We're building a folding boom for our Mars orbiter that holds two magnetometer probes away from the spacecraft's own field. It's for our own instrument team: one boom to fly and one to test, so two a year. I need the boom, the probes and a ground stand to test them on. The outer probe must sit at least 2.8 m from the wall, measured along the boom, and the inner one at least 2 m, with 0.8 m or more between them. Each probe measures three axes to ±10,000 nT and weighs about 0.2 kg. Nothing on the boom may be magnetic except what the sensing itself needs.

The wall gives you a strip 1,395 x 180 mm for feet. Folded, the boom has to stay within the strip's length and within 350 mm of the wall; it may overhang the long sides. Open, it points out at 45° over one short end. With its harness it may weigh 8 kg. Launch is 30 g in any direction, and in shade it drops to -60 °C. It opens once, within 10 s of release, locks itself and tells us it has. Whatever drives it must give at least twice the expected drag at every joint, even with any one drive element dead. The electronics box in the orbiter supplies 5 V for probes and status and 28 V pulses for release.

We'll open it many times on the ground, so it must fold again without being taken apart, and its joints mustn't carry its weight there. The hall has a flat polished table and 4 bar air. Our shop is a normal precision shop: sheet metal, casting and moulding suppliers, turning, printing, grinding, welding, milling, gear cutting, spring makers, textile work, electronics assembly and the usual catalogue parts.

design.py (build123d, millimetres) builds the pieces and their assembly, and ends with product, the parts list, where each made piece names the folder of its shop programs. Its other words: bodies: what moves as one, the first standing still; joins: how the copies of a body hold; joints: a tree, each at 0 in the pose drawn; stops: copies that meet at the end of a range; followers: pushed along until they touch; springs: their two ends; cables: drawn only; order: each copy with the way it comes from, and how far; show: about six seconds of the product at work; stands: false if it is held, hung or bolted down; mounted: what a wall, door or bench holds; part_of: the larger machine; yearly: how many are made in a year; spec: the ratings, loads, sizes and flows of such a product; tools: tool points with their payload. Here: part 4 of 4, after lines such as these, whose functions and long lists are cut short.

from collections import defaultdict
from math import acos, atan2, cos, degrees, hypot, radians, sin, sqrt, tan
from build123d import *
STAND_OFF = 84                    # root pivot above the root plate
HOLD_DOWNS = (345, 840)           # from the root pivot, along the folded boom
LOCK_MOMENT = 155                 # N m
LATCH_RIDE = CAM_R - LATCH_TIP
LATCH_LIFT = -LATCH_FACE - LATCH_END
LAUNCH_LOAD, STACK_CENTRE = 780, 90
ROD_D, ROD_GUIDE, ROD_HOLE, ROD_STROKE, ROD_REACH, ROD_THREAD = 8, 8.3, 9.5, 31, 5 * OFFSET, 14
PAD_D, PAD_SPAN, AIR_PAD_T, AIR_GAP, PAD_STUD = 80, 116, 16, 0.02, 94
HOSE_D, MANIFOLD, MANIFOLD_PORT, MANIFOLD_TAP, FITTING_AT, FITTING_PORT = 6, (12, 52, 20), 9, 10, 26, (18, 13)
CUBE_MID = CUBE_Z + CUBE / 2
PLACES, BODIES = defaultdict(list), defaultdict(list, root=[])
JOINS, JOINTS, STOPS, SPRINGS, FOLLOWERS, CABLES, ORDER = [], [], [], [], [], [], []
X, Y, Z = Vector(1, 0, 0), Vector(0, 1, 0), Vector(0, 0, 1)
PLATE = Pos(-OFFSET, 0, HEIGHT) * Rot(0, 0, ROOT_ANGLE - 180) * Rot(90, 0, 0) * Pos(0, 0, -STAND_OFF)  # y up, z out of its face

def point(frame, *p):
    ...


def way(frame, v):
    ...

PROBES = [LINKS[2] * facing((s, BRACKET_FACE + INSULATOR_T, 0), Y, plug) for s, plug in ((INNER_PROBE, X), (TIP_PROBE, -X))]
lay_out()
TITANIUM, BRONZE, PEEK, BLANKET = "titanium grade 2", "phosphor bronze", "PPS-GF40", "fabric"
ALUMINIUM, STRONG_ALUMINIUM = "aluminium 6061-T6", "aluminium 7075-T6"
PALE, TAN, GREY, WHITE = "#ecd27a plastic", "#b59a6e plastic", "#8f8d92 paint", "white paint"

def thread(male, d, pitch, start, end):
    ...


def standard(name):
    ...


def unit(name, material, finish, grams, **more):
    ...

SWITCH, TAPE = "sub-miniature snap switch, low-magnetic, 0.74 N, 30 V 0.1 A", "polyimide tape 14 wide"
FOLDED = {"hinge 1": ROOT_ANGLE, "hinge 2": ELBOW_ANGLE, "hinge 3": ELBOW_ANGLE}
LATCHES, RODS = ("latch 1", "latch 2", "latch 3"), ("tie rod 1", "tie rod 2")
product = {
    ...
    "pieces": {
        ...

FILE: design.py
        "Drum tape": unit(TAPE, "PET", PALE, 1.5),
        "Air pad": unit("flat air bearing 80, on a ball stud M8, 4 bar", ALUMINIUM, "#7a6450 paint", 250,
                        threads=[thread(True, 8, 1.25, (0, 0, PAD_STUD), (0, 0, 40)), thread(False, 5, 0.8, (0, -FITTING_AT, AIR_PAD_T), (0, -FITTING_AT, AIR_PAD_T - 6))]),
        "Air fitting": unit("push-in elbow M5 for hose 6", "PBT-GF30", "white plastic", 6, threads=[thread(True, 5, 0.8, (0, 0, 0), (0, 0, -4))]),
        "Air manifold": unit("push-in manifold, four ports for hose 6", "PBT-GF30", "grey plastic", 16),
        "Blanking plug": unit("blanking plug for push-in port 6", "PA6", "white plastic", 1),
        "Hose union": unit("straight push-in union for hose 6", "PBT-GF30", "white plastic", 4),
        "Manifold screw": {"bought": "ISO4762 M4x20"},
        "Stop screw": standard("ISO4017 M6x12"), "Stop nut": standard("ISO4035 M6"), "Pivot nut": standard("ISO7040 M5"),
        "Striker screw": standard("ISO4017 M4x8"), "Striker nut": standard("ISO4035 M4"), "Latch screw": standard("ISO4017 M3x30"),
        "Jack nut": {"bought": "ISO4032 M3", "material": BRONZE, "finish": "bronze"}, "Post washer": {"bought": "DIN137 M3", "material": BRONZE, "finish": "bronze"},
        "Board screw": standard("ISO4762 M1.6x10"), "Latch cap screw": standard("ISO4762 M2x6"), "Spider screw": standard("ISO4762 M4x12"),
        "Pivot dowel": standard("ISO2338 3x20"), "Bond pin": standard("ISO2338 3x34"), "Root dowel": standard("ISO2338 4x16"),
        "Fork dowel": standard("ISO2338 3x12"), "Seat dowel": standard("ISO2338 3x12"), "Probe dowel": standard("ISO2338 2.5x10"),
        "Frame screw": standard("ISO10642 M3x30"), "Cover screw": standard("ISO10642 M3x8"), "Switch screw": standard("ISO4762 M2x10"),
        "Plug screw": standard("ISO4762 M2x6"), "Clamp screw": standard("ISO4762 M2.5x12"), "Weight screw": standard("ISO4762 M2.5x16"), "Probe screw": standard("ISO4762 M3x12"),
        "Shelf screw": standard("ISO4762 M4x12"), "Fork screw": standard("ISO4762 M5x16"), "Seat screw": standard("ISO4762 M4x16"),
        "Foot screw": standard("ISO4762 M5x16"), "Bracket screw": standard("ISO4762 M5x16"),
        "Strap screw": {"bought": "ISO4762 M3x12"}, "Plate screw": {"bought": "ISO4762 M6x20"}, "Upright screw": {"bought": "ISO4762 M8x25"}, "Pad nut": {"bought": "ISO4032 M8"},
    },
    "bodies": dict(BODIES),
    "joins": JOINS,
    # No motors: springs open the hinges once, in about 5 s; the elbows lock first. To fold the boom again on the ground,
    # each jack nut is run down onto its latch cap, and draws the pin out of its seat.
    "joints": JOINTS,
    "stops": STOPS,
    "springs": SPRINGS,
    "followers": FOLLOWERS,
    # Supply, all from the electronics box inside the orbiter, which is left out; the cables end at the five connectors of the shelf.
    #   Excitation, 5 V at 9.6 kHz, 70 mA a probe: the 21-pin plugs, their bundle, probe board, six drive coils in series.
    #   Sense and feedback, 5 V, 1 mA at most: a shielded pair for each coil in the same bundle; four wires for the Pt1000 on the board.
    #   Shields, no current: three pins of their own in each 21-pin plug, earthed at the box. The excitation returns on its own twisted pair.
    #   Status, 5 V, 5 mA: the 15-pin plug, one twisted pair to each hinge's switch, which closes in the last degree.
    #   Preload, 5 V, 15 mA a bridge: the same plug, four wires to each release unit's load cell.
    #   Release, 28 V, 3.5 A for 50 ms: the 9-pin sockets, two pairs to each release unit, two pins a lead. Arm and fire are separate commands, and
    #   the units are safe while these sockets are shorted. Nothing stops the boom once it is released.
    # Air, 4 bar, for the ground test only: first manifold, grey hoses to the other two, a short hose from each to its two pads.
    "cables": CABLES,
    "order": ORDER,
    "tools": [{"on": "Probe bracket-2", "at": point(PROBES[1], 0, 0, CUBE_MID), "payload_kg": 0.2}],
    "show": [
        {"move": dict.fromkeys(LATCHES, LATCH_LIFT), "seconds": 0.2},
        {"move": FOLDED, "seconds": 1.6},
        {"move": {**dict.fromkeys(LATCHES, LATCH_RIDE), **dict.fromkeys(RODS, ROD_STROKE)}, "seconds": 0.3},
        {"move": dict.fromkeys(RODS, 0), "seconds": 0.2},
        {"move": dict.fromkeys(FOLDED, 0), "seconds": 4.6},
        {"move": dict.fromkeys(LATCHES, 0), "seconds": 0.2},
    ],
    "part_of": "Mars orbiter",
    "stands": False,
    "mounted": [f"Frame foot-{n + 1}" for n in range(len(PLACES["Frame foot"]))],
    # The greatest load of the open boom is the shock of locking; an engine burn of 1 m/s2 gives only 8 N m. That of the hold-downs is the launch.
    "spec": {"grams": 5500 + 28000,
             "loads": [*[{"joint": joint, "newton_metres": LOCK_MOMENT} for joint in FOLDED],
                       *[{"on": f"Seat-{n}", "newtons": LAUNCH_LOAD, "way": way(PLATE, Y), "at": point(PLATE, -s, 0, STAND_OFF + STACK_CENTRE)} for n, s in enumerate(HOLD_DOWNS, 1)]]},
}
